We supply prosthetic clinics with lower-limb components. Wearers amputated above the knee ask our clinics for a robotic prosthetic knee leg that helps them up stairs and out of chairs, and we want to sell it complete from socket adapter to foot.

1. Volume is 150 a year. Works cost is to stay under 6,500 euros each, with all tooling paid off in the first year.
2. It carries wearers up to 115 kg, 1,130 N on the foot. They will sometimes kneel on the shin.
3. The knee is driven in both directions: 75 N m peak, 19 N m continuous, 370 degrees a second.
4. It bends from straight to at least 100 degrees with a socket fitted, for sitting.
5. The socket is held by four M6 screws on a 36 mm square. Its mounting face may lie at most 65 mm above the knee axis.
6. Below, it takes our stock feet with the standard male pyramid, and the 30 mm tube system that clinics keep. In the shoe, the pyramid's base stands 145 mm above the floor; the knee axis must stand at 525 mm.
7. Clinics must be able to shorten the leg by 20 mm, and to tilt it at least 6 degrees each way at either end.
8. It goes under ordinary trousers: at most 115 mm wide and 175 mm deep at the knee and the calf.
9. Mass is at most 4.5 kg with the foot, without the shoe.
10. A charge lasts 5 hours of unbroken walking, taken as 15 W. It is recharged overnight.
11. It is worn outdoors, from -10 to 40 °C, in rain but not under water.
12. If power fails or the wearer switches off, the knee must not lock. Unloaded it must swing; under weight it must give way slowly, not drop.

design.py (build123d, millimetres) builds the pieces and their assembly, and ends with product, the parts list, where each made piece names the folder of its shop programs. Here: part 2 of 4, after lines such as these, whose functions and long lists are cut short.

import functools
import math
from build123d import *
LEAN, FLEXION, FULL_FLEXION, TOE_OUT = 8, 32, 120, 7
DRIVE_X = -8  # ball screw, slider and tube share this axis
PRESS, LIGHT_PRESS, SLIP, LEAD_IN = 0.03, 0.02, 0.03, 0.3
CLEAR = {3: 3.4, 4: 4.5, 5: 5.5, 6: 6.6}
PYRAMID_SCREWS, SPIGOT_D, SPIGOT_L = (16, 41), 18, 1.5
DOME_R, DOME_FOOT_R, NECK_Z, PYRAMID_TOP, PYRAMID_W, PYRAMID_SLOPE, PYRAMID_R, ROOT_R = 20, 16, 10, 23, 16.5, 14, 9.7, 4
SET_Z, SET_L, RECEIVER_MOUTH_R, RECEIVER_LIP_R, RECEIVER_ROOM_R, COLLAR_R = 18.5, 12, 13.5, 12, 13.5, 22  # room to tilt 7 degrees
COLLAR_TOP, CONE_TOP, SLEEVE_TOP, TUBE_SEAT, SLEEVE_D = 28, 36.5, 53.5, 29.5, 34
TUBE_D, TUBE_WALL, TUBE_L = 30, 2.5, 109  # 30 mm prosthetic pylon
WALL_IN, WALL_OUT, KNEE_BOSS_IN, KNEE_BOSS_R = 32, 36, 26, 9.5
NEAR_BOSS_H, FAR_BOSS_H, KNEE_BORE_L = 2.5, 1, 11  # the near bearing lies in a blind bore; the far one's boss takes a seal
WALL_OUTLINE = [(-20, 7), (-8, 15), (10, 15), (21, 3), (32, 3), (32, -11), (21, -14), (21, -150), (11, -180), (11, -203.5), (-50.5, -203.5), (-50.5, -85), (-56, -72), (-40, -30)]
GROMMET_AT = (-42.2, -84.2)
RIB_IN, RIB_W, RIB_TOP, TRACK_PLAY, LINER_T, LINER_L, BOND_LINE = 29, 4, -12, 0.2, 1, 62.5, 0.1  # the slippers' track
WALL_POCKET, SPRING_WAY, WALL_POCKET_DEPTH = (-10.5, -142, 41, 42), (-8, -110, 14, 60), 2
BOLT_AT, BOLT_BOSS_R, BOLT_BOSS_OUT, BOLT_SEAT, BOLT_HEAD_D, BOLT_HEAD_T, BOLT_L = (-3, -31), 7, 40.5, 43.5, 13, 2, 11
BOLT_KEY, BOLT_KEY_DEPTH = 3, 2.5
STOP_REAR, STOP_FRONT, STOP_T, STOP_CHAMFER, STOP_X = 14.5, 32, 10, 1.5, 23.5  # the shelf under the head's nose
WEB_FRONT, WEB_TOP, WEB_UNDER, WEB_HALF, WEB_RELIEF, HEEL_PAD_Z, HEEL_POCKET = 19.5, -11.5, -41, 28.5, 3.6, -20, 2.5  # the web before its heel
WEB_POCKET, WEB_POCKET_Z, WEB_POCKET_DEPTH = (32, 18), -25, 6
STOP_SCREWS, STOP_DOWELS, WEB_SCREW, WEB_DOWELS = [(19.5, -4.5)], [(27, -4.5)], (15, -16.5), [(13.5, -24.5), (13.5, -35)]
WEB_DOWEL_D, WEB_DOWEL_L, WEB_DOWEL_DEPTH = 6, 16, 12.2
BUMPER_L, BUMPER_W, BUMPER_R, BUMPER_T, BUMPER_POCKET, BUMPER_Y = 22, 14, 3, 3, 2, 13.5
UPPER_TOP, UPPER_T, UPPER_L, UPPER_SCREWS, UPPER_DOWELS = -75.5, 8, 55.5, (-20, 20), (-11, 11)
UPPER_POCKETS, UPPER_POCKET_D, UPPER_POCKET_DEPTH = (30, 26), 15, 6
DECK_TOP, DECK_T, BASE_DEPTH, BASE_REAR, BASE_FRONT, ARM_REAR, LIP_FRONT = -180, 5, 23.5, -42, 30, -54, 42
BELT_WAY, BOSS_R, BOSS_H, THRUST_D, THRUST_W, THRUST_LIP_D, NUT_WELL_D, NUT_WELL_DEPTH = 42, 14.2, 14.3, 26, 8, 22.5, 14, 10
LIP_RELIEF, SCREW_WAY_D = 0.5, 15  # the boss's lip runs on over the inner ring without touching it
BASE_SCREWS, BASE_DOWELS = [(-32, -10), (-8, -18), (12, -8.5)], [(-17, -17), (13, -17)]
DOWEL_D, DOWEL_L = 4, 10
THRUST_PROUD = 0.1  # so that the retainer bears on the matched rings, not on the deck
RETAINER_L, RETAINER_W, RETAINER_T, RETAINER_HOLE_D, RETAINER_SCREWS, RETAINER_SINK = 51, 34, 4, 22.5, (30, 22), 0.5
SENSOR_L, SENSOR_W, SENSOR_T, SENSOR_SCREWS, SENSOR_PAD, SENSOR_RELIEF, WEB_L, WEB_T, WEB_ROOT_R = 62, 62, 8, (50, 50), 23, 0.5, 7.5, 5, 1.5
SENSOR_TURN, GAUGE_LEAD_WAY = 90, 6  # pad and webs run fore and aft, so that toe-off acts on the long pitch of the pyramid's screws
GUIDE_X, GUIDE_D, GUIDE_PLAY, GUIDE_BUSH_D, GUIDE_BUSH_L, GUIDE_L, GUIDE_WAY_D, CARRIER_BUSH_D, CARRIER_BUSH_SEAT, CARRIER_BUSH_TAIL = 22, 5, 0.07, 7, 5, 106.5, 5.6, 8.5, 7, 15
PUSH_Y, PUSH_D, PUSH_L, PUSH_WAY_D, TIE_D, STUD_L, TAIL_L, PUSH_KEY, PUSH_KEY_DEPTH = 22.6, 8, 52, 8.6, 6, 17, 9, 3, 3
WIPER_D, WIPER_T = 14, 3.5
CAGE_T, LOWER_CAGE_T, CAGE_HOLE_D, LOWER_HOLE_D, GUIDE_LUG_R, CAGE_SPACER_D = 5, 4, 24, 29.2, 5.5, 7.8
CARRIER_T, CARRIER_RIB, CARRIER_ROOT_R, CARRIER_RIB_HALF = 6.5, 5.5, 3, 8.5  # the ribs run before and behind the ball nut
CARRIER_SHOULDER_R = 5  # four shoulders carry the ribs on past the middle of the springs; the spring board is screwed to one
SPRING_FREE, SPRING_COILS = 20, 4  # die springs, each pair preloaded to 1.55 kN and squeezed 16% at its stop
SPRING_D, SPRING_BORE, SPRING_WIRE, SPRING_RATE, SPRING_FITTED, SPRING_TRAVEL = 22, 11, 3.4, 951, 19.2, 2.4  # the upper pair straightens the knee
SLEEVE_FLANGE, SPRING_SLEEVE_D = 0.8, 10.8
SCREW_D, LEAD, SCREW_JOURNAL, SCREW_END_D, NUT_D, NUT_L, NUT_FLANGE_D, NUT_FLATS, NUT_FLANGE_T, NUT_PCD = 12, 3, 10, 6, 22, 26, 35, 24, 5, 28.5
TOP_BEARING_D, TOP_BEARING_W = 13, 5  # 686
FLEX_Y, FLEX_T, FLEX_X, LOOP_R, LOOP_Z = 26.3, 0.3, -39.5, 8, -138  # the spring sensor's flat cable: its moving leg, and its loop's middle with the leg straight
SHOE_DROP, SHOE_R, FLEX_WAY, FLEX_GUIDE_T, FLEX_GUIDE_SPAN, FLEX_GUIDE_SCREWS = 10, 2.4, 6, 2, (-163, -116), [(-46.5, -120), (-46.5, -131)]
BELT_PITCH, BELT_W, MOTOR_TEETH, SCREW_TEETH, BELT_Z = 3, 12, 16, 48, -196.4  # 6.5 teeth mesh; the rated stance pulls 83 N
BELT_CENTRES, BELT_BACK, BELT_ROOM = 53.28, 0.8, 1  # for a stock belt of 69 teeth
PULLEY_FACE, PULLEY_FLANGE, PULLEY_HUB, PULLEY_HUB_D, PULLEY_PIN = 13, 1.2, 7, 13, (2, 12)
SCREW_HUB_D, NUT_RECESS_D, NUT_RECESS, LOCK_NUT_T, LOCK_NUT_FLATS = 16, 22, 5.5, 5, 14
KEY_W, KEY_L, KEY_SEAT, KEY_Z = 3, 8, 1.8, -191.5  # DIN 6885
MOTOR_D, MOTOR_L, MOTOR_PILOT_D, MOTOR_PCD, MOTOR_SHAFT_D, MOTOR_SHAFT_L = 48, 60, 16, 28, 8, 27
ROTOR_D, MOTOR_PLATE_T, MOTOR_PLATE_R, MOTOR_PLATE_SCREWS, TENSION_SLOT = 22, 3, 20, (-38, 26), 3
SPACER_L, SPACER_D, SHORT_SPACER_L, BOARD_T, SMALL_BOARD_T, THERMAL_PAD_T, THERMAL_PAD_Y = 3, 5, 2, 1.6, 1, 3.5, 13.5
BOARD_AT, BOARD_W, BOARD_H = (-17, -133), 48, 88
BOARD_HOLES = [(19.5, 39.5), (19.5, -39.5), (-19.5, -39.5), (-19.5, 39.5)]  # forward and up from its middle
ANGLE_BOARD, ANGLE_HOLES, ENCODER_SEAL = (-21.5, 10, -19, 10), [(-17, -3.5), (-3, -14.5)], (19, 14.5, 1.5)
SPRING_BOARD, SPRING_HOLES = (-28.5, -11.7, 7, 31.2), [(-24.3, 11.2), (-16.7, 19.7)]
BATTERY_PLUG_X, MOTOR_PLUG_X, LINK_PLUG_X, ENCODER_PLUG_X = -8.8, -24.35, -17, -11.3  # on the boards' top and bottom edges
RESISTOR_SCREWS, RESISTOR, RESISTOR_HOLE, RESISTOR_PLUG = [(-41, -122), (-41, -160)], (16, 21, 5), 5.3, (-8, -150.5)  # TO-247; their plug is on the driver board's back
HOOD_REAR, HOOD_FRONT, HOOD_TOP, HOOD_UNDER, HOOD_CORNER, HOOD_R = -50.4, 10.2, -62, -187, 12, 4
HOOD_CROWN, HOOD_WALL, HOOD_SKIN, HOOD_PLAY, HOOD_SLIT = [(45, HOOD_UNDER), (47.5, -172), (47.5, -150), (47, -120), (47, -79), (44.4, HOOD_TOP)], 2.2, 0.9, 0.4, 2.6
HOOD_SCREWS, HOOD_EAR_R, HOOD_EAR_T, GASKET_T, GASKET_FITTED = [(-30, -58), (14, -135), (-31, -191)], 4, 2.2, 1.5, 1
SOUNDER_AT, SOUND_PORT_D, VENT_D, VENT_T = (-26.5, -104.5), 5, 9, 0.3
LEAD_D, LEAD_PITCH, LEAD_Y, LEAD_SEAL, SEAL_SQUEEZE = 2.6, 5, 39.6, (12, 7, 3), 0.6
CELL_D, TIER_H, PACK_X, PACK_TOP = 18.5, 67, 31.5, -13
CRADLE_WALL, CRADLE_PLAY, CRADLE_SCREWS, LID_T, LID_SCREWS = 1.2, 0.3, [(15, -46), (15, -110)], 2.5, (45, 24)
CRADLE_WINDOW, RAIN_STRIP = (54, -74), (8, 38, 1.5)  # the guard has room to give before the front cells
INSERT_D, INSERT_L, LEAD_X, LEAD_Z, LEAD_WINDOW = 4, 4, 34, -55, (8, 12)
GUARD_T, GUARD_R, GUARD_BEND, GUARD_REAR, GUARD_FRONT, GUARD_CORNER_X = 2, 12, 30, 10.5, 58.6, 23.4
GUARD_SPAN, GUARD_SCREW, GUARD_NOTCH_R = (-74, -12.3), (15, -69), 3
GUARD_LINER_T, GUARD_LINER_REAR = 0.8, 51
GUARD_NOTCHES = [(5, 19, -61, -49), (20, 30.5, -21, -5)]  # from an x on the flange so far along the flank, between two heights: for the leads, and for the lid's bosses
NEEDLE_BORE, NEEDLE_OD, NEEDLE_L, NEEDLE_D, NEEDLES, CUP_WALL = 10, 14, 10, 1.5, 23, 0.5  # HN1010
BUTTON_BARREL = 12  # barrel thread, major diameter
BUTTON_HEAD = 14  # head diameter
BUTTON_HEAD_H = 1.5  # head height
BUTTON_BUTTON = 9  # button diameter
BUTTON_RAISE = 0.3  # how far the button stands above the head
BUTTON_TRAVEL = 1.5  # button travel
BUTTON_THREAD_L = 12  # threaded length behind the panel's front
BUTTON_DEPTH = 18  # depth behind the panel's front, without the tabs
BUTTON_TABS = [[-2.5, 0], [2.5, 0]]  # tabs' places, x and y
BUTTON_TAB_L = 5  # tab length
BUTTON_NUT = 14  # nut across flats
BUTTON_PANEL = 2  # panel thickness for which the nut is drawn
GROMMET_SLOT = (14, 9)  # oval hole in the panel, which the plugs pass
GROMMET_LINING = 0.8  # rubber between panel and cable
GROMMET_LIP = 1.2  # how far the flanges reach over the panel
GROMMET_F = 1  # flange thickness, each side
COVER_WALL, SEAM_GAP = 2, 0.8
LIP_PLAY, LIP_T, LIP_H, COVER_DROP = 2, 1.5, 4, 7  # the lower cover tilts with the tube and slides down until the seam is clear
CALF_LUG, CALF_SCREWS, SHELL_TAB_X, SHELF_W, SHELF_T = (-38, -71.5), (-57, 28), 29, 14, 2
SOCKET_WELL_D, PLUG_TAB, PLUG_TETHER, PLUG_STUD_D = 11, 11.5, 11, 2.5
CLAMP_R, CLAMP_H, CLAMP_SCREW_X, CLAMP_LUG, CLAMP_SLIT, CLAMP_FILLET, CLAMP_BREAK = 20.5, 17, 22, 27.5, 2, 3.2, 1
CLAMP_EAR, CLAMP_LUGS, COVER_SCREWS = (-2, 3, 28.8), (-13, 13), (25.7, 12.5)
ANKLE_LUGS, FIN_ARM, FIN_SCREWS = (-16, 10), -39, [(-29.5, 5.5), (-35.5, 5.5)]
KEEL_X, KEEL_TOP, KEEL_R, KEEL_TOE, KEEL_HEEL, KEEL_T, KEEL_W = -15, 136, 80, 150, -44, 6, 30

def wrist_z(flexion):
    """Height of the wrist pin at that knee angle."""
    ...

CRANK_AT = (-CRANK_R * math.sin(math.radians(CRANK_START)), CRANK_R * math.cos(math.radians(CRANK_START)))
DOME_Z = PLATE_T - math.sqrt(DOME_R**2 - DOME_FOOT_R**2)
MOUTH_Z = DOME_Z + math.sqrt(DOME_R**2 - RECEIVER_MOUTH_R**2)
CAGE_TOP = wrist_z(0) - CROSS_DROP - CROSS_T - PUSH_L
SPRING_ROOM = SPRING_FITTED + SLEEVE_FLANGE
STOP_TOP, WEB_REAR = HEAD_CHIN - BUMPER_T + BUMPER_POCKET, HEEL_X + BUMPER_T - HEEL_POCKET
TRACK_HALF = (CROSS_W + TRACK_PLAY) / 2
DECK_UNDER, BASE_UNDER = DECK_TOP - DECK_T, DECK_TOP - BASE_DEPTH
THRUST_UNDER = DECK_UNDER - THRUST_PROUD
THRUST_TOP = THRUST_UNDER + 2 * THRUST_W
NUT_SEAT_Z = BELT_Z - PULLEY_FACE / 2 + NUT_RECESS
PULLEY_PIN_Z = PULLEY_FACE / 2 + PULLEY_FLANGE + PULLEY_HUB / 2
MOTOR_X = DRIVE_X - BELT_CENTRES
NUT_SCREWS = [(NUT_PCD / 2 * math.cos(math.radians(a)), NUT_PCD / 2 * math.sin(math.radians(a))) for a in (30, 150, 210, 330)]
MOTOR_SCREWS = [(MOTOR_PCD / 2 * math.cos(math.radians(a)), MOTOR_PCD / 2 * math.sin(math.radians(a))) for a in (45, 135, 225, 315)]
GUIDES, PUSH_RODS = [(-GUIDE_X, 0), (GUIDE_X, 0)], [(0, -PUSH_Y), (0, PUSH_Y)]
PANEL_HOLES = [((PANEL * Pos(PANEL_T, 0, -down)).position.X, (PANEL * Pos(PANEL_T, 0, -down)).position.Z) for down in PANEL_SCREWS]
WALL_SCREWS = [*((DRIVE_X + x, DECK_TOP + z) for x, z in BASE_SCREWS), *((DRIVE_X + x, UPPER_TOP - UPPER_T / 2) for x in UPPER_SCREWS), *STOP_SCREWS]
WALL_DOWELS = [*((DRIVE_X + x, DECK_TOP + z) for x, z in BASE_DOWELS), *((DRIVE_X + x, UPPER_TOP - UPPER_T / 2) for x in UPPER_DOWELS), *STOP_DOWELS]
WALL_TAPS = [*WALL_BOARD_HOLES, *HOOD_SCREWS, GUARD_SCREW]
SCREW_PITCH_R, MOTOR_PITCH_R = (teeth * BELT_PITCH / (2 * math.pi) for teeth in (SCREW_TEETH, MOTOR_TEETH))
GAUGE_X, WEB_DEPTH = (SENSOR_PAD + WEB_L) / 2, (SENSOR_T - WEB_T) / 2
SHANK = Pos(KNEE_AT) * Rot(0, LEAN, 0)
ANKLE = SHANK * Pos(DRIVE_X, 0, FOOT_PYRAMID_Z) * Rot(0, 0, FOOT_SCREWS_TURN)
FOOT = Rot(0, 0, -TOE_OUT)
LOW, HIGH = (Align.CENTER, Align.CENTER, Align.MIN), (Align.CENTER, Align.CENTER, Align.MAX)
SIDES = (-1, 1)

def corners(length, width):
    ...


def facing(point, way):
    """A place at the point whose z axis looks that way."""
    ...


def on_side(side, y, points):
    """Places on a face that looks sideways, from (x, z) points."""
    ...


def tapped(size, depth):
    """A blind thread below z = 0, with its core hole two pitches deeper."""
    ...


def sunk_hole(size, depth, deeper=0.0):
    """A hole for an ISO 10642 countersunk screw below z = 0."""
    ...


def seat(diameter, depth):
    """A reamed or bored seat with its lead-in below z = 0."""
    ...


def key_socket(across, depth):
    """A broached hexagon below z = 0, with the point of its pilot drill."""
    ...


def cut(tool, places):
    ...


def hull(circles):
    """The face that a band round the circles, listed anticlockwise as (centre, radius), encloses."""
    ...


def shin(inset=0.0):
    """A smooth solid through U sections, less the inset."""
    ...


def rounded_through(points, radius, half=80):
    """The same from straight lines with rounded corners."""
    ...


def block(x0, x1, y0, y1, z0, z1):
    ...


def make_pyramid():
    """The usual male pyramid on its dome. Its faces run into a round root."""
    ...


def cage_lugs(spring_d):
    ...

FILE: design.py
def make_nut_carrier():
    """Its origin is level with the upper springs' seats. The ball nut's threads are blind, in the side that bending compresses."""
    front, far, rear, near = cage_lugs(SPRING_D)
    front_near, front_far, rear_near, rear_far = [((i * SPRING_HOLES[1][0], j * SPRING_HOLES[1][1]), CARRIER_SHOULDER_R) for i in SIDES for j in SIDES]
    with BuildPart() as recess:
        Cylinder(PUSH_Y - CARRIER_RIB_HALF, CARRIER_RIB, rotation=(0, 0, 90), align=LOW)
        fillet(recess.edges().sort_by(Axis.Z)[0], CARRIER_ROOT_R)
    with BuildPart() as carrier:
        with BuildSketch(Plane.XY.offset(CARRIER_RIB)):
            add(hull([front, front_far, far, rear_far, (SPRING_HOLES[0], 4), rear, rear_near, near, front_near]))
            with Locations(*PUSH_RODS):
                Circle(CAGE_SPACER_D / 2 + 0.35, mode=Mode.SUBTRACT)
        extrude(amount=-CARRIER_RIB - CARRIER_T)
        cut(tapped(3, 5), [(x, y, CARRIER_RIB) for x, y in SPRING_HOLES])
        cut(tapped(3, 6), [facing((x, y, -CARRIER_T), (0, 0, -1)) for x, y in NUT_SCREWS])
        for diameter, places in ((GUIDE_BUSH_D, GUIDES), (NUT_D + 0.1, [(0, 0)])):
            cut(seat(diameter, CARRIER_RIB + CARRIER_T), [facing((x, y, -CARRIER_T), (0, 0, -1)) for x, y in places])
        cut(recess.part, PUSH_RODS)
    return carrier.part


def make_flex_shoe():
    """Carries the spring sensor's board, and turns its flat cable down; the cable is taped to its tail."""
    rear, front, near, far = SPRING_BOARD
    with BuildPart() as shoe:
        add(block(FLEX_X + FLEX_T / 2 - DRIVE_X, rear - 0.3, FLEX_Y - FLEX_WAY / 2, FLEX_Y + FLEX_WAY / 2, -SHOE_DROP, SPACER_L + SMALL_BOARD_T + 0.5))
        fillet(shoe.edges().filter_by(Axis.Y).group_by(Axis.Z)[-1].sort_by(Axis.X)[0], SHOE_R)
        add(block(rear - 1, front, near, far, 0, SPACER_L))
        with Locations(*SPRING_HOLES):
            Hole(CLEAR[3] / 2)
    return shoe.part


def make_flex_guide():
    """The flat cable's loop rolls on its face; the fixed leg is taped under the lip."""
    face, (low, high), inner = FLEX_X - 2 * LOOP_R - FLEX_T / 2, FLEX_GUIDE_SPAN, FLEX_Y - 2
    with BuildPart() as guide:
        add(block(face - FLEX_GUIDE_T, face, inner, WALL_IN, low, high))
        add(block(face, FLEX_GUIDE_SCREWS[0][0] + 4, WALL_IN - FLEX_GUIDE_T, WALL_IN, low, high))
        add(block(face + 0.8, face + 0.8 + FLEX_GUIDE_T, inner, WALL_IN, high - 10, high))
        with Locations(*on_side(1, WALL_IN, FLEX_GUIDE_SCREWS)):
            Hole(CLEAR[3] / 2)
    return guide.part


def make_spring_sleeve():
    """Seats and guides an upper spring, and meets the cage plate at overload."""
    with BuildPart() as sleeve:
        Cylinder(SPRING_D / 2, SLEEVE_FLANGE, align=LOW)
        Cylinder(SPRING_SLEEVE_D / 2, SPRING_ROOM - SPRING_TRAVEL, align=LOW)
        Hole(CAGE_SPACER_D / 2 + 0.2)
    return sleeve.part


def make_carrier_bush():
    """Keeps the carrier from turning, and ends short of the lower cage plate. Its origin is the shoulder."""
    with BuildPart() as bush:
        Cylinder((GUIDE_BUSH_D + PRESS) / 2, CARRIER_BUSH_SEAT, align=LOW)
        chamfer(bush.edges().filter_by(GeomType.CIRCLE).sort_by(Axis.Z)[-1], LEAD_IN)
        Cylinder(CARRIER_BUSH_D / 2, CARRIER_BUSH_TAIL, align=HIGH)
        Hole(GUIDE_D / 2 + 0.05)
    return bush.part


def make_guide_shaft():
    with BuildPart() as shaft:
        Cylinder((GUIDE_D - GUIDE_PLAY) / 2, GUIDE_L, align=LOW)
        chamfer(shaft.edges().filter_by(GeomType.CIRCLE), 0.5)
    return shaft.part


# Frame
def frame_wall(taps, boss_h):
    """A wall on the far side, in the shank's frame."""
    with BuildPart() as wall:
        with BuildSketch(Plane.XZ.offset(-WALL_OUT)) as outline:
            Polygon(*WALL_OUTLINE[::-1], align=None)
            fillet(outline.vertices().filter_by(lambda v: v.Y > BASE_UNDER + 1), 6)
            with Locations(GROMMET_AT):
                SlotOverall(*GROMMET_SLOT, rotation=90, mode=Mode.SUBTRACT)
        extrude(amount=WALL_OUT - WALL_IN, dir=(0, -1, 0))
        with Locations(*on_side(1, WALL_OUT, [(0, 0)])):
            Cylinder(KNEE_BOSS_R, boss_h, align=LOW)
        with BuildSketch(Plane.XZ.offset(-WALL_IN)):
            with Locations(*[(DRIVE_X + side * (TRACK_HALF + LINER_T + BOND_LINE + RIB_W / 2), RIB_TOP) for side in SIDES]):
                RectangleRounded(RIB_W, LINER_L, 1, align=(Align.CENTER, Align.MAX))
        extrude(amount=WALL_IN - RIB_IN, dir=(0, -1, 0))
        with Locations(*on_side(1, WALL_IN, [(0, 0)])):
            Cylinder(KNEE_BOSS_R, WALL_IN - KNEE_BOSS_IN, align=HIGH)
        with Locations(*on_side(1, WALL_OUT, [BOLT_AT])):
            Cylinder(BOLT_BOSS_R, BOLT_BOSS_OUT - WALL_OUT, align=LOW)
        with BuildSketch(Plane.XZ.offset(-WALL_IN)):
            for x, z, width, height in (WALL_POCKET, SPRING_WAY):
                with Locations((x, z)):
                    RectangleRounded(width, height, 6)
        extrude(amount=WALL_POCKET_DEPTH, dir=(0, 1, 0), mode=Mode.SUBTRACT)
        cut(seat(NEEDLE_OD - PRESS, KNEE_BORE_L), [facing((0, KNEE_BOSS_IN, 0), (0, -1, 0))])
        for diameter, points in ((DOWEL_D, WALL_DOWELS), (WEB_DOWEL_D, WEB_DOWELS)):
            cut(seat(diameter + SLIP, WALL_OUT - WALL_IN), [facing((x, WALL_IN, z), (0, -1, 0)) for x, z in points])
        cut(sunk_hole(4, 5), on_side(1, WALL_OUT, WALL_SCREWS))
        with Locations(*on_side(1, WALL_OUT, [WEB_SCREW])):
            Hole(CLEAR[4] / 2)
        cut(sunk_hole(3, 5), on_side(1, WALL_OUT, [*PANEL_HOLES, *CRADLE_SCREWS, CALF_LUG]))
        for size, points in ((3, WALL_TAPS + taps), (5, [BOLT_AT])):
            with Locations(*on_side(1, WALL_IN, points)):
                Cylinder(size / 2, BOLT_BOSS_OUT - WALL_IN, align=LOW, mode=Mode.SUBTRACT)
    return wall.part


def make_far_wall():
    return frame_wall(ANGLE_HOLES + FLEX_GUIDE_SCREWS, FAR_BOSS_H)


def make_near_wall():
    with BuildPart() as wall:
        add(mirror(frame_wall(RESISTOR_SCREWS, NEAR_BOSS_H), Plane.XZ, mode=Mode.PRIVATE))
    return wall.part


def bumper_places():
    """Floors of the pads' pockets: two under the nose, then two before the heel."""
    return [*(Pos(STOP_X, side * BUMPER_Y, STOP_TOP - BUMPER_POCKET) for side in SIDES), *(Pos(WEB_REAR + HEEL_POCKET, side * BUMPER_Y, HEEL_PAD_Z) * Rot(0, -90, 0) for side in SIDES)]


def make_stop_bar():
    """Takes both end stops from the head into the walls. Under body weight the heel squeezes its pads by a sixth and lands on the web, 30 from the axis:
    600 N m is then 10 kN on each knee bearing, and 180 MPa of shear in four hardened dowels."""
    shelf = STOP_TOP - STOP_T
    with BuildPart() as bar:
        with BuildSketch(Plane.XZ):
            Polygon((WEB_REAR, WEB_UNDER), (WEB_FRONT, WEB_UNDER), (WEB_FRONT, shelf), (STOP_FRONT, shelf), (STOP_FRONT, STOP_TOP), (STOP_REAR + STOP_CHAMFER, STOP_TOP),
                    (STOP_REAR, STOP_TOP - STOP_CHAMFER), (STOP_REAR, WEB_TOP), (WEB_REAR, WEB_TOP), align=None)
        extrude(amount=WALL_IN, both=True)
        with BuildSketch(*bumper_places()):
            RectangleRounded(BUMPER_W + 0.2, BUMPER_L + 0.2, BUMPER_R)
        extrude(amount=BUMPER_T, mode=Mode.SUBTRACT)
        with BuildSketch(Plane.YZ.offset(WEB_FRONT)):
            with Locations((0, WEB_POCKET_Z)):
                RectangleRounded(*WEB_POCKET, 6.5)
        extrude(amount=-WEB_POCKET_DEPTH, mode=Mode.SUBTRACT)
        for side in SIDES:
            add(block(WEB_REAR, WEB_REAR + WEB_RELIEF, side * WEB_HALF, side * WALL_IN, WEB_UNDER, WEB_TOP), mode=Mode.SUBTRACT)  # clear of the ribs
            cut(tapped(4, 9.2), on_side(side, WALL_IN, [*STOP_SCREWS, WEB_SCREW]))
            cut(seat(DOWEL_D - PRESS, 7), on_side(side, WALL_IN, STOP_DOWELS))
            cut(seat(WEB_DOWEL_D - PRESS, WEB_DOWEL_DEPTH), on_side(side, WALL_IN, WEB_DOWELS))
    return bar.part


def make_bumper():
    """90 Shore A, held in by its pocket: 81 N m at toe-off is 5.7 MPa on a pair."""
    with BuildPart() as bumper:
        with BuildSketch():
            RectangleRounded(BUMPER_W, BUMPER_L, BUMPER_R)
        extrude(amount=BUMPER_T)
    return bumper.part


def make_upper_base():
    """Closed on top, with a wiper round each push rod: rain runs off its front corners, clear of screw and guides."""
    with BuildPart() as base:
        with BuildSketch():
            RectangleRounded(UPPER_L, 2 * WALL_IN, 2)
        extrude(amount=-UPPER_T)
        with Locations(*[(x, y, -UPPER_T) for x, y in corners(*UPPER_POCKETS)]):
            Cylinder(UPPER_POCKET_D / 2, UPPER_POCKET_DEPTH, align=LOW, mode=Mode.SUBTRACT)
        with Locations(*PUSH_RODS):
            Hole(PUSH_WAY_D / 2)
        cut(seat(WIPER_D, WIPER_T), PUSH_RODS)
        cut(seat(TOP_BEARING_D, TOP_BEARING_W + 1), [facing((0, 0, -UPPER_T), (0, 0, -1))])
        cut(seat(GUIDE_D, DECK_UNDER + GUIDE_L - UPPER_TOP + UPPER_T + 0.5), [facing((x, y, -UPPER_T), (0, 0, -1)) for x, y in GUIDES])
        for side in SIDES:
            cut(tapped(4, 9.2), on_side(side, WALL_IN, [(x, -UPPER_T / 2) for x in UPPER_SCREWS]))
            cut(seat(DOWEL_D - PRESS, 7), on_side(side, WALL_IN, [(x, -UPPER_T / 2) for x in UPPER_DOWELS]))
    return base.part


def belt_outline(grow):
    """The face inside the belt's pitch line, grown all round, about the screw's axis."""
    return hull([((0, 0), SCREW_PITCH_R + grow), ((-BELT_CENTRES, 0), MOTOR_PITCH_R + grow)])


def make_lower_base():
    """Its origin is on the screw's axis, on top of the deck."""
    with BuildPart() as base:
        with BuildSketch() as deck:
            half = [(ARM_REAR, WALL_IN), (ARM_REAR, 20), (BASE_REAR + 6, 20), (BASE_REAR + 6, 0)]
            nose = [(LIP_FRONT, 7), (BASE_FRONT, 29), (BASE_FRONT - 6, WALL_IN)]
            Polygon(*nose, *half[:3], *[(x, -y) for x, y in half[2::-1]], *[(x, -y) for x, y in nose[::-1]], align=None)
            fillet(deck.vertices().filter_by(lambda v: abs(v.X - half[2][0]) < 0.01), 7)
        extrude(amount=-DECK_T)
        with BuildSketch():
            add(deck.sketch)
            Polygon((BASE_REAR, -40), (BASE_FRONT, -40), (BASE_FRONT, 40), (BASE_REAR, 40), align=None, mode=Mode.INTERSECT)
            with Locations((RETAINER_L / 2 + 1, 0)):
                RectangleRounded(2 * BELT_CENTRES, BELT_WAY, 8, align=(Align.MAX, Align.CENTER), mode=Mode.SUBTRACT)
            add(belt_outline(BELT_BACK + BELT_ROOM), mode=Mode.SUBTRACT)
        extrude(amount=-BASE_DEPTH)
        Cylinder(BOSS_R, BOSS_H, align=LOW)
        Hole(SCREW_WAY_D / 2)
        Cylinder(THRUST_LIP_D / 2, THRUST_TOP - DECK_TOP + LIP_RELIEF, align=LOW, mode=Mode.SUBTRACT)
        cut(seat(THRUST_D, 2 * THRUST_W - THRUST_PROUD), [facing((0, 0, -DECK_T), (0, 0, -1))])
        cut(seat(GUIDE_D - GUIDE_PLAY - PRESS, DECK_T), GUIDES)
        with Locations(*PUSH_RODS):
            Hole(NUT_WELL_D / 2, NUT_WELL_DEPTH)
        with Locations(*corners(*RETAINER_SCREWS)):
            Cylinder(4 / 2, DECK_T, align=HIGH, mode=Mode.SUBTRACT)
        with Locations((SHELL_TAB_X - DRIVE_X, 0)):
            Hole(3 / 2)
        for side in SIDES:
            with Locations((CALF_SCREWS[0] - DRIVE_X, side * CALF_SCREWS[1])):
                Hole(3 / 2)
            cut(tapped(4, 8.5), [(MOTOR_PLATE_SCREWS[0], side * MOTOR_PLATE_SCREWS[1])])
            with Locations(*on_side(side, WALL_IN, BASE_SCREWS)):
                Cylinder(4 / 2, WALL_IN - BELT_WAY / 2, align=HIGH, mode=Mode.SUBTRACT)
            cut(seat(DOWEL_D - PRESS, 7), on_side(side, WALL_IN, BASE_DOWELS))
        cut(tapped(5, 10.5), [facing((x, y, -BASE_DEPTH), (0, 0, -1)) for x, y in corners(*SENSOR_SCREWS)])
    return base.part


def make_bearing_retainer():
    with BuildPart() as retainer:
        with BuildSketch():
            RectangleRounded(RETAINER_L, RETAINER_W, 6)
            Circle(RETAINER_HOLE_D / 2, mode=Mode.SUBTRACT)
        extrude(amount=-RETAINER_T)
        cut(sunk_hole(4, RETAINER_T, RETAINER_SINK), corners(*RETAINER_SCREWS))
    return retainer.part

def make_motor_plate():
    """Its origin is on the motor's axis, on the face that lies on the deck; the slots tension the belt."""
    slot_x = MOTOR_PLATE_SCREWS[0] + BELT_CENTRES
    with BuildPart() as plate:
        with BuildSketch():
            add(hull([((slot_x + 2, -MOTOR_PLATE_SCREWS[1]), 5.5), ((slot_x + 2, MOTOR_PLATE_SCREWS[1]), 5.5), ((slot_x - 2, MOTOR_PLATE_SCREWS[1]), 5.5), ((0, 0), MOTOR_PLATE_R), ((slot_x - 2, -MOTOR_PLATE_SCREWS[1]), 5.5)]))
            Circle(MOTOR_PILOT_D / 2 + 0.05, mode=Mode.SUBTRACT)
            with Locations(*[(slot_x, side * MOTOR_PLATE_SCREWS[1]) for side in SIDES]):
                SlotCenterToCenter(TENSION_SLOT, CLEAR[4], mode=Mode.SUBTRACT)
        extrude(amount=-MOTOR_PLATE_T)
        cut(sunk_hole(3, MOTOR_PLATE_T), MOTOR_SCREWS)
    return plate.part


def make_load_sensor():
    """A pad for the pyramid on two gauged webs with round roots; its origin is on the face that meets the lower base."""
    with BuildPart() as sensor:
        with BuildSketch():
            RectangleRounded(SENSOR_L, SENSOR_W, 6)
        extrude(amount=-SENSOR_T)
        Box(2 * GAUGE_X, 2 * SENSOR_W, SENSOR_RELIEF, align=HIGH, mode=Mode.SUBTRACT)
        with BuildSketch(Plane.XZ):
            with Locations(*[(side * GAUGE_X, face * (WEB_T + SENSOR_T) / 2 - SENSOR_T / 2) for side in SIDES for face in SIDES]):
                RectangleRounded(WEB_L, SENSOR_T, WEB_ROOT_R)
        extrude(amount=SENSOR_W, both=True, mode=Mode.SUBTRACT)
        with BuildSketch(Plane.YZ.offset(GAUGE_X)):  # the gauges' leads leave across the far rail
            with Locations((0, SENSOR_T / 2 - WEB_DEPTH)):
                RectangleRounded(GAUGE_LEAD_WAY, SENSOR_T, WEB_ROOT_R)
        extrude(amount=SENSOR_L / 2, mode=Mode.SUBTRACT)
        cut(seat(SPIGOT_D, SPIGOT_L + 0.5), [facing((0, 0, -SENSOR_T), (0, 0, -1))])
        with Locations(*corners(*PYRAMID_SCREWS)):
            Hole(5 / 2)
        cut(sunk_hole(5, SENSOR_T), [facing((x, y, -SENSOR_T), (0, 0, -1)) for x, y in corners(*SENSOR_SCREWS)])
    return sensor.part


def make_side_bolt():
    with BuildPart() as bolt:
        Cylinder(BOLT_HEAD_D / 2, BOLT_HEAD_T, align=LOW)
        chamfer(bolt.edges().filter_by(GeomType.CIRCLE).sort_by(Axis.Z)[-1], 0.5)
        Cylinder(5 / 2, BOLT_L, align=HIGH)
        chamfer(bolt.edges().filter_by(GeomType.CIRCLE).sort_by(Axis.Z)[0], 0.6)
        cut(key_socket(BOLT_KEY, BOLT_KEY_DEPTH), [(0, 0, BOLT_HEAD_T)])
    return bolt.part


def round_clamp(outline):
    """Leaves the cutter's radius where the lugs meet the ring."""
    fillet(outline.vertices().filter_by(lambda v: abs(math.hypot(v.X, v.Y) - CLAMP_R) < 0.01 and abs(v.Y) > 1), CLAMP_FILLET)


def clamp_bore(lug_x, near, far):
    """Bore, slit and screw hole of a tube clamp whose lugs lie at lug_x."""
    with Locations((0, 0, CLAMP_H)):
        add(seat(SLEEVE_D, CLAMP_H), mode=Mode.SUBTRACT)
    with Locations((lug_x, 0, 0)):
        Box(12, CLAMP_SLIT, CLAMP_H, align=LOW, mode=Mode.SUBTRACT)
    with Locations(facing((lug_x, 0, CLAMP_H / 2), (0, 1, 0))):
        Cylinder(CLEAR[5] / 2, -near, align=HIGH, mode=Mode.SUBTRACT)
        Cylinder(5 / 2, far + CLAMP_FILLET, align=LOW, mode=Mode.SUBTRACT)


def make_tube_clamp():
    """Squeezes the slit sleeve of the upper adapter on the tube, and carries the lower cover in two slots."""
    near, far = CLAMP_LUGS
    with BuildPart() as clamp:
        with BuildSketch() as outline:
            Circle(CLAMP_R)
            Polygon((0, near), (CLAMP_LUG, near), (CLAMP_LUG, far), (0, far), align=None)
            Polygon((CLAMP_EAR[0], -CLAMP_EAR[2]), (CLAMP_EAR[1], -CLAMP_EAR[2]), (CLAMP_EAR[1], CLAMP_EAR[2]), (CLAMP_EAR[0], CLAMP_EAR[2]), align=None)
            round_clamp(outline)
        extrude(amount=CLAMP_H)
        chamfer(clamp.faces().filter_by(Plane.XY).edges(), CLAMP_BREAK)
        clamp_bore(CLAMP_SCREW_X, near, far)
        with BuildSketch(Plane.YZ.offset(CLAMP_EAR[0])):
            with Locations(*[(side * COVER_SCREWS[0], COVER_SCREWS[1] - COVER_DROP / 2) for side in SIDES]):
                SlotCenterToCenter(COVER_DROP, CLEAR[3], rotation=90)
        extrude(amount=CLAMP_EAR[1] - CLAMP_EAR[0], mode=Mode.SUBTRACT)
    return clamp.part


def make_ankle_clamp():
    """Squeezes the sleeve of the lower adapter on the tube, and carries the heel fin on its arm."""
    near, far = ANKLE_LUGS
    with BuildPart() as clamp:
        with BuildSketch() as outline:
            Circle(CLAMP_R)
            Polygon((0, near), (0, far), (FIN_ARM, far), (FIN_ARM, CLAMP_SLIT / 2), (-CLAMP_LUG, CLAMP_SLIT / 2), (-CLAMP_LUG, near), align=None)
            round_clamp(outline)
        extrude(amount=CLAMP_H)
        clamp_bore(-CLAMP_SCREW_X, near, far)
        cut(tapped(3, 6), [facing((x, y, 0), (0, 0, -1)) for x, y in FIN_SCREWS])
    return clamp.part


def make_tube():
    with BuildPart() as tube:
        Cylinder(TUBE_D / 2, TUBE_L, align=LOW)
        Hole(TUBE_D / 2 - TUBE_WALL)
    return tube.part


# Battery room
def cell_places(upper):
    row = [(PACK_X, k * CELL_D) for k in (-1, 0, 1)]
    return row + [(PACK_X + 16, side * CELL_D / 2) for side in SIDES] * upper


def pack_outline(upper, grow):
    rear, front = cell_places(upper)[:3], cell_places(upper)[3:]
    add(hull([(p, CELL_D / 2 + grow) for p in (rear[0], *front, rear[2])]))


def make_battery_cradle():
    step, floor = PACK_TOP - TIER_H - CRADLE_PLAY, PACK_TOP - 2 * TIER_H
    rim = PACK_TOP + 1
    with BuildPart() as cradle:
        for upper, bottom in ((True, step), (False, floor)):
            with BuildSketch(Plane.XY.offset(rim)):
                pack_outline(upper, CRADLE_PLAY + CRADLE_WALL)
            extrude(amount=bottom - CRADLE_WALL - rim)
        for side in SIDES:
            for x, z in CRADLE_SCREWS:
                add(block(x - 4, PACK_X - 3, side * (WALL_IN - 6), side * WALL_IN, z - 4, z + 4))
                with Locations(*on_side(side, WALL_IN, [(x, z)])):
                    Cylinder(INSERT_D / 2, 6, align=HIGH, mode=Mode.SUBTRACT)
            with Locations((LID_SCREWS[0], side * LID_SCREWS[1], rim)):
                Cylinder(4, 8, align=HIGH)
        for upper, bottom in ((True, step), (False, floor)):
            with BuildSketch(Plane.XY.offset(rim)):
                pack_outline(upper, CRADLE_PLAY)
            extrude(amount=bottom - rim, mode=Mode.SUBTRACT)
        for side in SIDES:
            with Locations((LID_SCREWS[0], side * LID_SCREWS[1], rim)):
                Hole(INSERT_D / 2, 6.5)
            with Locations((LEAD_X, side * (WALL_IN - 5), LEAD_Z)):  # the leads leave here; silicone closes the rest
                Box(LEAD_WINDOW[0], 10, LEAD_WINDOW[1], mode=Mode.SUBTRACT)
        add(block(CRADLE_WINDOW[0], GUARD_FRONT, -WALL_IN, WALL_IN, CRADLE_WINDOW[1], rim), mode=Mode.SUBTRACT)
        with Locations((PACK_X, 0, floor)):  # drain
            Hole(2, 3)
    return cradle.part


def guard_outline(grow):
    """The face inside the guard's arch, grown at the sides and the front."""
    slope = math.radians(GUARD_BEND)
    side, front, corner = WALL_OUT + grow, GUARD_FRONT + grow, GUARD_CORNER_X + grow * math.tan(slope / 2)
    half = [(GUARD_REAR, side), (corner, side), (front, side - (front - corner) * math.tan(slope))]
    with BuildSketch(mode=Mode.PRIVATE) as area:
        Polygon(*[(x, -y) for x, y in half], *half[::-1], align=None)
        fillet(area.vertices().filter_by(lambda v: v.X > GUARD_REAR + 1), GUARD_R + grow)
    return area.sketch


def make_battery_lid():
    """Ends behind the guard's face, so that the shell lands on the guard."""
    rim = PACK_TOP + 1
    with BuildPart() as lid:
        with BuildSketch(Plane.XY.offset(rim)):
            add(guard_outline(0.5))
            with Locations(*[(LID_SCREWS[0], side * LID_SCREWS[1]) for side in SIDES]):
                Circle(4)
                Circle(CLEAR[3] / 2, mode=Mode.SUBTRACT)
        extrude(amount=LID_T)
        add(block(PACK_X - 11, 80, -WALL_IN + 0.5, WALL_IN - 0.5, rim, rim + LID_T), mode=Mode.INTERSECT)
    return lid.part


def make_battery_guard():
    """An arch from wall to wall, as high as the front cells, which takes a kneeling wearer's weight past them."""
    def notch(start, end, low, high):
        return rounded_through([(start, low), (end, low), (end, high), (start, high)], GUARD_NOTCH_R, 6)
    with BuildPart() as guard:
        with BuildSketch(Plane.XY.offset(GUARD_SPAN[0])):
            add(guard_outline(GUARD_T))
            add(guard_outline(0), mode=Mode.SUBTRACT)
        extrude(amount=GUARD_SPAN[1] - GUARD_SPAN[0])
        for side in SIDES:
            for start, end, low, high in GUARD_NOTCHES:
                corner = Pos(GUARD_CORNER_X, side * WALL_OUT)
                cut(notch(start - GUARD_CORNER_X, 2 * GUARD_NOTCH_R, low, high), [corner])
                cut(notch(0, end, low, high), [corner * Rot(0, 0, -side * GUARD_BEND)])
            for size, point in ((4, WEB_SCREW), (3, GUARD_SCREW)):
                with Locations(*on_side(side, WALL_OUT, [point])):
                    Cylinder(CLEAR[size] / 2 + 0.1, GUARD_T, align=LOW, mode=Mode.SUBTRACT)
    return guard.part


def make_guard_liner():
    """Stuck inside the guard, it seals the cradle's window and keeps the metal from the cells."""
    with BuildPart() as liner:
        with BuildSketch(Plane.XY.offset(GUARD_SPAN[0])):
            add(guard_outline(0))
            add(guard_outline(-GUARD_LINER_T), mode=Mode.SUBTRACT)
        extrude(amount=PACK_TOP + 1 - GUARD_SPAN[0])
        split(bisect_by=Plane.YZ.offset(GUARD_LINER_REAR))
    return liner.part


# Hoods over the two large boards
def hood_outline(inset):
    with BuildSketch(mode=Mode.PRIVATE) as area:
        Polygon((HOOD_REAR, HOOD_UNDER), (HOOD_FRONT, HOOD_UNDER), (HOOD_FRONT, HOOD_TOP), (HOOD_REAR + HOOD_CORNER, HOOD_TOP), (HOOD_REAR, HOOD_TOP - HOOD_CORNER), align=None)
        fillet(area.vertices(), HOOD_R)
        if inset:
            offset(amount=-inset)
    return area.sketch


@functools.cache
def plain_hood():
    """Lies on its gasket above and at both sides. The slit along its lower edge lets leads out and air in; its ears set the gasket's squeeze."""
    def body(wall, skin_t, floor):
        with BuildPart(mode=Mode.PRIVATE) as solid:
            with BuildSketch(Plane.YZ):
                Polygon((floor, HOOD_UNDER), *((y - skin_t, z) for y, z in HOOD_CROWN), (floor, HOOD_TOP), align=None)
            extrude(amount=60, both=True)
            with BuildSketch(Plane.XZ):
                add(hood_outline(wall))
            extrude(amount=-60, mode=Mode.INTERSECT)
            add(shin(COVER_WALL + HOOD_PLAY + skin_t), mode=Mode.INTERSECT)
        return solid.part
    with BuildPart() as hood:
        add(body(0, 0, WALL_OUT + GASKET_FITTED))
        add(block(HOOD_REAR + HOOD_WALL, HOOD_FRONT, WALL_OUT, WALL_OUT + HOOD_SLIT, HOOD_UNDER, BOARD_AT[1] - BOARD_H / 2), mode=Mode.SUBTRACT)
        for (x, z), turn in zip(HOOD_SCREWS, (90, 180, -90)):
            with Locations(Pos(x, WALL_OUT, z) * Rot(0, turn, 0)):
                add(block(0, HOOD_EAR_R - 0.4, 0, HOOD_EAR_T, -HOOD_EAR_R, HOOD_EAR_R))
                add(block(HOOD_EAR_R - 1, HOOD_EAR_R + 1, GASKET_FITTED, 2 * HOOD_EAR_T, -HOOD_EAR_R, HOOD_EAR_R))
        with Locations(*on_side(1, WALL_OUT, HOOD_SCREWS)):
            Cylinder(HOOD_EAR_R, HOOD_EAR_T, align=LOW)
            Cylinder(CLEAR[3] / 2, HOOD_EAR_T, align=LOW, mode=Mode.SUBTRACT)
        add(body(HOOD_WALL, HOOD_SKIN, WALL_OUT), mode=Mode.SUBTRACT)
        with Locations((BATTERY_PLUG_X, WALL_OUT, HOOD_TOP)):
            Box(LEAD_SEAL[0] - SEAL_SQUEEZE, 2 * (LEAD_SEAL[1] - SEAL_SQUEEZE), 2 * HOOD_WALL + 1, mode=Mode.SUBTRACT)
    return hood.part


def make_far_hood():
    """The buzzer sounds through a port, which a membrane closes."""
    with BuildPart() as hood:
        add(plain_hood())
        with Locations(*on_side(1, WALL_OUT, [SOUNDER_AT])):
            Hole(SOUND_PORT_D / 2)
    return hood.part


def make_near_hood():
    with BuildPart() as hood:
        add(mirror(plain_hood(), Plane.XZ, mode=Mode.PRIVATE))
    return hood.part


def make_hood_gasket():
    """Closed-cell foam, squeezed by a third; it runs on under the lead seal."""
    with BuildPart() as gasket:
        with BuildSketch():
            add(hood_outline(0))
            add(hood_outline(HOOD_WALL), mode=Mode.SUBTRACT)
        extrude(amount=GASKET_T)
        add(block(HOOD_REAR + HOOD_WALL, HOOD_FRONT, HOOD_UNDER, BOARD_AT[1] - BOARD_H / 2, 0, GASKET_T), mode=Mode.SUBTRACT)
    return gasket.part


def make_lead_seal():
    """Two leads are pressed in through its slits, which the hood squeezes shut."""
    width, height, thickness = LEAD_SEAL
    with BuildPart() as seal:
        with BuildSketch():
            with Locations((0, GASKET_FITTED)):
                Rectangle(width, height - GASKET_FITTED, align=(Align.CENTER, Align.MIN))
            with Locations(*[(side * LEAD_PITCH / 2, LEAD_Y - WALL_OUT) for side in SIDES]):
                Circle(LEAD_D / 2, mode=Mode.SUBTRACT)
                Rectangle(0.4, height, align=(Align.CENTER, Align.MIN), mode=Mode.SUBTRACT)
        extrude(amount=thickness)
    return seal.part


def make_encoder_seal():
    """Closed-cell foam between the far wall and the encoder's board, which so closes the knee bearing."""
    return ring(*ENCODER_SEAL)


# Circuit boards, bare
def bare_board(x0, x1, y0, y1, holes, thickness):
    with BuildPart() as board:
        with BuildSketch():
            with Locations(((x0 + x1) / 2, (y0 + y1) / 2)):
                RectangleRounded(x1 - x0, y1 - y0, 2)
            with Locations(*holes):
                Circle(3.2 / 2, mode=Mode.SUBTRACT)
        extrude(amount=thickness)
    return board.part


def make_driver_board():
    return bare_board(-BOARD_W / 2, BOARD_W / 2, -BOARD_H / 2, BOARD_H / 2, BOARD_HOLES, BOARD_T)


def make_control_board():
    return bare_board(-BOARD_W / 2, BOARD_W / 2, -BOARD_H / 2, BOARD_H / 2, [(-x, z) for x, z in BOARD_HOLES], BOARD_T)


def make_angle_board():
    rear, front, low, high = ANGLE_BOARD
    return bare_board(-front, -rear, low, high, [(-x, z) for x, z in ANGLE_HOLES], SMALL_BOARD_T)


def make_spring_board():
    return bare_board(*SPRING_BOARD, SPRING_HOLES, SMALL_BOARD_T)


# Bought parts
def ring(outer, inner, length):
    with BuildPart() as part:
        Cylinder(outer / 2, length, align=LOW)
        if inner:
            Hole(inner / 2)
    return part.part


def socket_screw(size, length, head):
    """A cap, button or countersunk screw with its hexagon socket."""
    r, tip = size / 2, 0.1 * size
    top, key, profile = {
        "cap": (size, size - 1 + 0.5 * (size == 3), [(r, 0), (0.75 * size + 0.5, 0), (0.75 * size + 0.5, 0.9 * size), (0.7 * size + 0.4, size)]),
        "button": (0.55 * size, size / 2 + 0.5, [(r, 0), (0.95 * size, 0), (0.95 * size, 0.1 * size), (0.75 * size, 0.37 * size), (0.42 * size, 0.55 * size)]),
        "sunk": (0, size / 2 + 0.5, [(r, -0.62 * size), (1.12 * size, 0)])}[head]
    with BuildPart() as screw:
        with BuildSketch(Plane.XZ):
            Polygon((0, -length), (r - tip, -length), (r, tip - length), *profile, (0, top), align=None)
        revolve(axis=Axis.Z)
        with BuildSketch(Plane.XY.offset(top)):
            RegularPolygon(key / 2, 6, major_radius=False)
        extrude(amount=-0.42 * size, mode=Mode.SUBTRACT)
    return screw.part


def set_screw(size, length):
    with BuildPart() as screw:
        Cylinder(size / 2, length, align=HIGH)
        chamfer(screw.edges().filter_by(GeomType.CIRCLE).sort_by(Axis.Z)[0], 0.08 * size)
        with BuildSketch():
            RegularPolygon(size / 4, 6, major_radius=False)
        extrude(amount=-0.5 * size, mode=Mode.SUBTRACT)
    return screw.part


def make_insert():
    with BuildPart() as insert:
        Cylinder(INSERT_D / 2, INSERT_L, align=HIGH)
        Hole(3 / 2)
    return insert.part


def make_rod_nut():
    with BuildPart() as nut:
        with BuildSketch():
            RegularPolygon(5, 6, major_radius=False)
        extrude(amount=5.2)
        Cylinder(4.6, 7, align=LOW)
        Hole(TIE_D / 2)
    return nut.part


def make_bearing_cup():
    with BuildPart() as cup:
        Cylinder(NEEDLE_OD / 2, NEEDLE_L)
        fillet(cup.edges().filter_by(GeomType.CIRCLE), 0.8 * CUP_WALL)  # drawn and rolled over
        Cylinder(NEEDLE_OD / 2 - CUP_WALL, NEEDLE_L - 2 * CUP_WALL, mode=Mode.SUBTRACT)
        Cylinder(NEEDLE_BORE / 2 + 0.2 * NEEDLE_D, NEEDLE_L, mode=Mode.SUBTRACT)  # the lips keep the needles in
    return Pos(0, 0, NEEDLE_L / 2) * cup.part


def make_bearing_needles():
    middle, room = (NEEDLE_BORE + NEEDLE_D) / 2, NEEDLE_L - 2 * CUP_WALL
    with BuildPart() as needles:
        Cylinder(middle + 0.2 * NEEDLE_D, room - 0.2)  # the grease that holds the full row together
        Cylinder(middle - 0.2 * NEEDLE_D, room, mode=Mode.SUBTRACT)
        with PolarLocations(middle, NEEDLES):
            Cylinder(NEEDLE_D / 2 - 0.01, room - 0.6)
    return Pos(0, 0, NEEDLE_L / 2) * needles.part


def die_spring(outer, bore, wire, fitted):
    """Flat wire with ground ends, as fitted."""
    lead = (fitted - wire / 2) / SPRING_COILS
    mean, width = (outer + bore) / 4, (outer - bore) / 2 - 0.4
    with BuildPart() as spring:
        with BuildLine() as coil:
            Helix(lead, fitted - wire, mean, center=(0, 0, wire / 2))
        with BuildSketch(Plane.XZ):
            with Locations((mean, wire / 2)):
                Rectangle(width, wire - 0.2)
        sweep(path=coil.line, is_frenet=True)
        with Locations((0, 0, 0), (0, 0, fitted - wire / 2)):
            add(ring(outer, bore, wire / 2))
    return spring.part


def make_pulley_key():
    """In the ball screw's frame, on the shank's heights."""
    with BuildPart() as key:
        with BuildSketch(Plane.YZ.offset(SCREW_JOURNAL / 2 - KEY_SEAT)):
            with Locations((0, KEY_Z)):
                SlotOverall(KEY_L, KEY_W, rotation=90)
        extrude(amount=KEY_W)
    return key.part


def make_ball_screw():
    """Its origin is the shoulder on the thrust bearings; the ends are machined to order."""
    top, end = UPPER_TOP - UPPER_T - THRUST_TOP, NUT_SEAT_Z - LOCK_NUT_T - 0.5 - THRUST_TOP
    with BuildPart() as screw:
        for d, z0, z1 in ((SCREW_JOURNAL, end, 0), (SCREW_D + 1.5, 0, 3), (SCREW_D, 0, top - 1), (8, 0, top), (SCREW_END_D + 0.005, top, top + TOP_BEARING_W)):
            with Locations((0, 0, z0)):
                Cylinder(d / 2, z1 - z0, align=LOW)
        cut(make_pulley_key(), [(0, 0, -THRUST_TOP)])
    return screw.part


def make_ball_nut():
    """Its origin is on the flange's seat."""
    with BuildPart() as nut:
        Cylinder(NUT_FLANGE_D / 2, NUT_FLANGE_T, align=HIGH)
        Box(NUT_FLANGE_D, NUT_FLATS, NUT_FLANGE_T, align=HIGH, mode=Mode.INTERSECT)
        Cylinder(NUT_D / 2, NUT_L - NUT_FLANGE_T, align=LOW)
        chamfer(nut.edges().filter_by(GeomType.CIRCLE).sort_by(Axis.Z)[-1], 0.8)
        Hole(SCREW_D / 2 + 0.05)
        with Locations(*NUT_SCREWS):
            Hole(CLEAR[3] / 2)
    return nut.part


def make_lock_nut():
    with BuildPart() as nut:
        with BuildSketch():
            RegularPolygon(LOCK_NUT_FLATS / 2, 6, major_radius=False)
        extrude(amount=LOCK_NUT_T)
        Hole(SCREW_JOURNAL / 2)
    return nut.part


def tip_radius(teeth):
    return teeth * BELT_PITCH / (2 * math.pi) - 0.381


def toothed(teeth):
    """GT3 of 3 mm pitch, centred on the belt."""
    with BuildPart(mode=Mode.PRIVATE) as wheel:
        with BuildSketch():
            Circle(tip_radius(teeth))
            with PolarLocations(tip_radius(teeth) - 0.3, teeth):
                Circle(0.98, mode=Mode.SUBTRACT)
        extrude(amount=PULLEY_FACE / 2, both=True)
    return wheel.part


def make_screw_pulley():
    """Keyed, and clamped against the bearings by the lock nut. It has no flanges, so the belt slides on from below."""
    with BuildPart() as wheel:
        add(toothed(SCREW_TEETH))
        Cylinder(SCREW_HUB_D / 2, THRUST_UNDER - BELT_Z, align=LOW)
        with Locations((0, 0, -PULLEY_FACE / 2)):
            Cylinder(NUT_RECESS_D / 2, NUT_RECESS, align=LOW, mode=Mode.SUBTRACT)
        Hole(SCREW_JOURNAL / 2)
        Box(SCREW_JOURNAL / 2 - KEY_SEAT + KEY_W + 0.2, KEY_W, 40, align=(Align.MIN, Align.CENTER, Align.CENTER), mode=Mode.SUBTRACT)
    return wheel.part


def make_motor_pulley():
    """Its flanges guide the belt; a pin through hub and shaft drives it."""
    with BuildPart() as wheel:
        add(toothed(MOTOR_TEETH))
        with Locations(*[(0, 0, side * (PULLEY_FACE + PULLEY_FLANGE) / 2) for side in SIDES]):
            Cylinder(tip_radius(MOTOR_TEETH) + 1.8, PULLEY_FLANGE)
        with Locations((0, 0, PULLEY_PIN_Z)):
            Cylinder(PULLEY_HUB_D / 2, PULLEY_HUB)
            Cylinder(PULLEY_PIN[0] / 2, 2 * PULLEY_HUB_D, rotation=(0, 90, 0), mode=Mode.SUBTRACT)
        Hole(MOTOR_SHAFT_D / 2)
    return wheel.part


def make_belt():
    """Drawn from its land to its back, round the screw's pulley at the origin."""
    with BuildPart() as belt:
        with BuildSketch():
            add(belt_outline(BELT_BACK))
            add(belt_outline(-0.37), mode=Mode.SUBTRACT)
        extrude(amount=BELT_W / 2, both=True)
    return belt.part


def make_motor_stator():
    """Case, winding and Hall sensors; its origin is on the mounting face."""
    with BuildPart() as motor:
        Cylinder(MOTOR_D / 2, MOTOR_L, align=LOW)
        chamfer(motor.edges().filter_by(GeomType.CIRCLE), 0.8)
        Cylinder(MOTOR_PILOT_D / 2, 2, align=HIGH)
        with Locations((0, 0, 8)):
            Cylinder(ROTOR_D / 2 + 0.5, MOTOR_L - 20, align=LOW, mode=Mode.SUBTRACT)
        with Locations((0, 0, MOTOR_L - 4)):
            Cylinder(MOTOR_SHAFT_D / 2 + 0.02, MOTOR_L, align=HIGH, mode=Mode.SUBTRACT)
        with Locations(*MOTOR_SCREWS):
            Cylinder(3 / 2, 7, align=LOW, mode=Mode.SUBTRACT)
    return motor.part


def make_motor_rotor():
    with BuildPart() as rotor:
        with Locations((0, 0, -MOTOR_SHAFT_L)):
            Cylinder(MOTOR_SHAFT_D / 2, MOTOR_SHAFT_L + MOTOR_L - 5, align=LOW)
        with Locations((0, 0, 8.1)):
            Cylinder(ROTOR_D / 2, MOTOR_L - 20.2, align=LOW)
        with Locations((0, 0, BELT_Z + PULLEY_PIN_Z - DECK_TOP - MOTOR_PLATE_T)):
            Cylinder(PULLEY_PIN[0] / 2, 2 * MOTOR_SHAFT_D, rotation=(0, 90, 0), mode=Mode.SUBTRACT)
    return rotor.part


def make_battery():
    """Five cells above three in shrink sleeve, with the protection board between them."""
    with BuildPart() as pack:
        for upper, top in ((True, PACK_TOP), (False, PACK_TOP - TIER_H)):
            with BuildSketch(Plane.XY.offset(top)):
                with Locations(*cell_places(upper)):
                    Circle(CELL_D / 2 - 0.05)
                pack_outline(upper, -3)
            extrude(amount=-TIER_H)
    return pack.part


def set_screw_places(turn=0):
    """Heads of a receiver's four set screws, square to the faces of its pyramid."""
    face = PYRAMID_W / 2 - (PYRAMID_TOP - SET_Z) * math.tan(math.radians(PYRAMID_SLOPE))
    return [Rot(0, 0, turn + 90 * k) * Pos(face, 0, SET_Z) * Rot(0, 90 + PYRAMID_SLOPE, 0) * Pos(0, 0, SET_L) for k in range(4)]


def receiver(outside, bore):
    """The female half of the pyramid joint, in the pyramid's frame."""
    lip = (RECEIVER_LIP_R, DOME_Z + math.sqrt(DOME_R**2 - RECEIVER_LIP_R**2))
    with BuildPart() as part:
        with BuildSketch(Plane.XZ):
            with BuildLine():
                RadiusArc((RECEIVER_MOUTH_R, MOUTH_Z), lip, -DOME_R)
                Polyline(lip, (RECEIVER_ROOM_R, SET_Z + 3), *bore, *outside[::-1], (RECEIVER_MOUTH_R, MOUTH_Z))
            make_face()
        revolve(axis=Axis.Z)
        with Locations(*set_screw_places()):
            Cylinder(8 / 2, 2 * SET_L, mode=Mode.SUBTRACT)
    return part.part


def make_socket_adapter():
    """Four M6 holes on the standard 36 mm square take the socket."""
    deck = COLLAR_TOP + 1
    with BuildPart() as adapter:
        add(receiver([(16.5, MOUTH_Z), (19.5, 10.5), (20.5, 22), (20.5, deck)], [(RECEIVER_ROOM_R, deck)]))
        with BuildSketch(Plane.XY.offset(deck)):
            RectangleRounded(48, 48, 7)
            with Locations(*corners(36, 36)):
                Circle(CLEAR[6] / 2, mode=Mode.SUBTRACT)
        extrude(amount=4)
    return adapter.part


def make_tube_adapter():
    with BuildPart() as adapter:
        add(receiver([(COLLAR_R - 1, MOUTH_Z), (COLLAR_R, MOUTH_Z + 1), (COLLAR_R, COLLAR_TOP - 1), (COLLAR_R - 1, COLLAR_TOP), (19, COLLAR_TOP), (SLEEVE_D / 2 + 0.5, CONE_TOP), (SLEEVE_D / 2, CONE_TOP), (SLEEVE_D / 2, SLEEVE_TOP)],
                     [(RECEIVER_ROOM_R, TUBE_SEAT), (TUBE_D / 2, TUBE_SEAT), (TUBE_D / 2, SLEEVE_TOP)]))
        add(block(0, 20, -1, 1, CONE_TOP - 3, SLEEVE_TOP), mode=Mode.SUBTRACT)
    return adapter.part


def make_foot_pyramid():
    """The foot's own pyramid on its eight-sided hub, whose lug is bolted to the keel."""
    ankle = Plane(FOOT.inverse() * ANKLE)
    with BuildPart() as hub:
        add(ankle * (make_pyramid() & block(-14, 14, -14, 14, MOUTH_Z - 0.6, 30)))
        with BuildSketch(ankle.offset(MOUTH_Z - 0.6)):
            RegularPolygon(17.5, 8, rotation=22.5)
        extrude(amount=-12)
        add(block(KEEL_X + KEEL_T, 5, -12, 12, KEEL_TOP - 25, KEEL_TOP + 8))
    return hub.part


def make_button_body():
    with BuildPart() as body:
        with Locations((0, 0, BUTTON_HEAD_H / 2)):
            Cylinder(BUTTON_HEAD / 2, BUTTON_HEAD_H)
        chamfer(body.edges().sort_by(Axis.Z)[-1], 0.8)
        with Locations((0, 0, -BUTTON_THREAD_L / 2)):
            Cylinder(BUTTON_BARREL / 2, BUTTON_THREAD_L)
        with Locations((0, 0, -BUTTON_DEPTH / 2)):
            Cylinder(BUTTON_BARREL / 2 - 1, BUTTON_DEPTH)  # plastic switch block
        with Locations(*[(x, y, -BUTTON_DEPTH - BUTTON_TAB_L / 2) for x, y in BUTTON_TABS]):
            Box(0.5, 2.2, BUTTON_TAB_L)
        with Locations(*[Location((x, y, -BUTTON_DEPTH - BUTTON_TAB_L + 2), (0, 90, 0)) for x, y in BUTTON_TABS]):
            Cylinder(0.6, 1, mode=Mode.SUBTRACT)
        with Locations((0, 0, BUTTON_HEAD_H - 2.6 - BUTTON_TRAVEL)):
            Cylinder(BUTTON_BUTTON / 2 + 0.1, 9, align=(Align.CENTER, Align.CENTER, Align.MIN), mode=Mode.SUBTRACT)
    return body.part


def make_button_button():
    with BuildPart() as button:
        with Locations((0, 0, BUTTON_HEAD_H - 2.5)):
            Cylinder(BUTTON_BUTTON / 2, 2.5 + BUTTON_RAISE, align=(Align.CENTER, Align.CENTER, Align.MIN))
        fillet(button.edges().sort_by(Axis.Z)[-1], 0.25)
    return button.part


def make_button_nut():
    with BuildPart() as nut:
        with BuildSketch(Plane.XY.offset(-BUTTON_PANEL)):
            RegularPolygon(BUTTON_NUT / 2, 6, major_radius=False)
            Circle(BUTTON_BARREL / 2 + 0.04, mode=Mode.SUBTRACT)
        extrude(amount=-3)
    return nut.part


def panel_nut(size, across):
    with BuildPart() as nut:
        with BuildSketch():
            RegularPolygon(across / 2, 6, major_radius=False)
            Circle(size / 2, mode=Mode.SUBTRACT)
        extrude(amount=-2)
    return nut.part


def make_charge_socket():
    with BuildPart() as socket:
        Cylinder(5.1, 1.5, align=LOW)
        Cylinder(4, 12, align=HIGH)
        with Locations((0, 0, 1.5)):
            Hole(1.95, 9)
        with Locations((0, 0, -8)):
            Cylinder(0.65, 7, align=LOW)
    return socket.part


def make_socket_cap():
    """A nail goes under its tab; its tether ends in a stud in the calf's roof."""
    with BuildPart() as cap:
        with BuildSketch():
            Circle(SOCKET_WELL_D / 2 - 0.2)
            SlotCenterPoint((-PLUG_TAB / 2, 0), (3.5 - PLUG_TAB, 0), 7)
            SlotCenterPoint((PLUG_TETHER / 2, 0), (PLUG_TETHER, 0), 3.5)
        extrude(amount=1.2)
        Cylinder(2, 2, align=HIGH)
        with Locations((PLUG_TETHER, 0)):
            Cylinder(PLUG_STUD_D / 2 + 0.05, 4.5, align=HIGH)
    return cap.part


def make_brake_resistor():
    """Its origin is under the screw; the leads leave toward +y."""
    width, length, height = RESISTOR
    with BuildPart() as resistor:
        with Locations((0, -RESISTOR_HOLE, 0)):
            Box(width, length, height, align=(Align.CENTER, Align.MIN, Align.MIN))
        Hole(3.6 / 2)
    return resistor.part


def make_grommet():
    """Its origin is in the middle of the wall."""
    groove = (WALL_OUT - WALL_IN) / 2
    with BuildPart() as grommet:
        for grow, start, end, mode in ((0, 0, groove, Mode.ADD), (GROMMET_LIP, groove, groove + GROMMET_F, Mode.ADD), (-GROMMET_LINING, 0, groove + GROMMET_F, Mode.SUBTRACT)):
            with BuildSketch(Plane.XY.offset(start)):
                SlotOverall(*(size + 2 * grow for size in GROMMET_SLOT), rotation=90)
            extrude(amount=end - start, mode=mode)
        fillet(grommet.edges().group_by(Axis.Z)[-1], 0.4 * GROMMET_F)
        mirror(about=Plane.XY)
    return grommet.part


def make_rod_wiper():
    """Its origin is on the floor of its seat; the lip stands up round the rod."""
    lip, case = (PUSH_D - SLIP) / 2, (WIPER_D + PRESS) / 2
    with BuildPart() as wiper:
        with BuildSketch(Plane.XZ):
            Polygon((lip + 0.6, 0), (case, 0), (case, WIPER_T), (lip + 1.2, WIPER_T), (lip, WIPER_T + 0.7), (lip, WIPER_T), align=None)
        revolve(axis=Axis.Z)
    return wiper.part


def pad(length, width, height):
    with BuildPart() as part:
        Box(length, width, height, align=LOW)
    return part.part


if __name__ == "__main__":
    thigh = SHANK * Rot(0, -FLEXION, 0)
    drop = wrist_z(FLEXION) - wrist_z(0)
    crank = (Rot(0, -FLEXION, 0) * Pos(CRANK_AT[0], 0, CRANK_AT[1])).position

    wrist = Vector(DRIVE_X, 0, wrist_z(FLEXION))
    rod_place = SHANK * Plane(origin=crank, x_dir=wrist - crank, z_dir=(0, 1, 0)).location
    drive = SHANK * Pos(DRIVE_X, 0, 0)
    cage = drive * Pos(0, 0, CAGE_TOP + drop)
    carrier = cage * Pos(0, 0, -CAGE_T - SPRING_ROOM)
    upper_base, lower_base = drive * Pos(0, 0, UPPER_TOP), drive * Pos(0, 0, DECK_TOP)
    flip, sideways = Rot(180, 0, 0), Rot(-90, 0, 0)
    nut_seat = carrier * Pos(0, 0, -CARRIER_T)
    motor = SHANK * Pos(MOTOR_X, 0, DECK_TOP + MOTOR_PLATE_T)
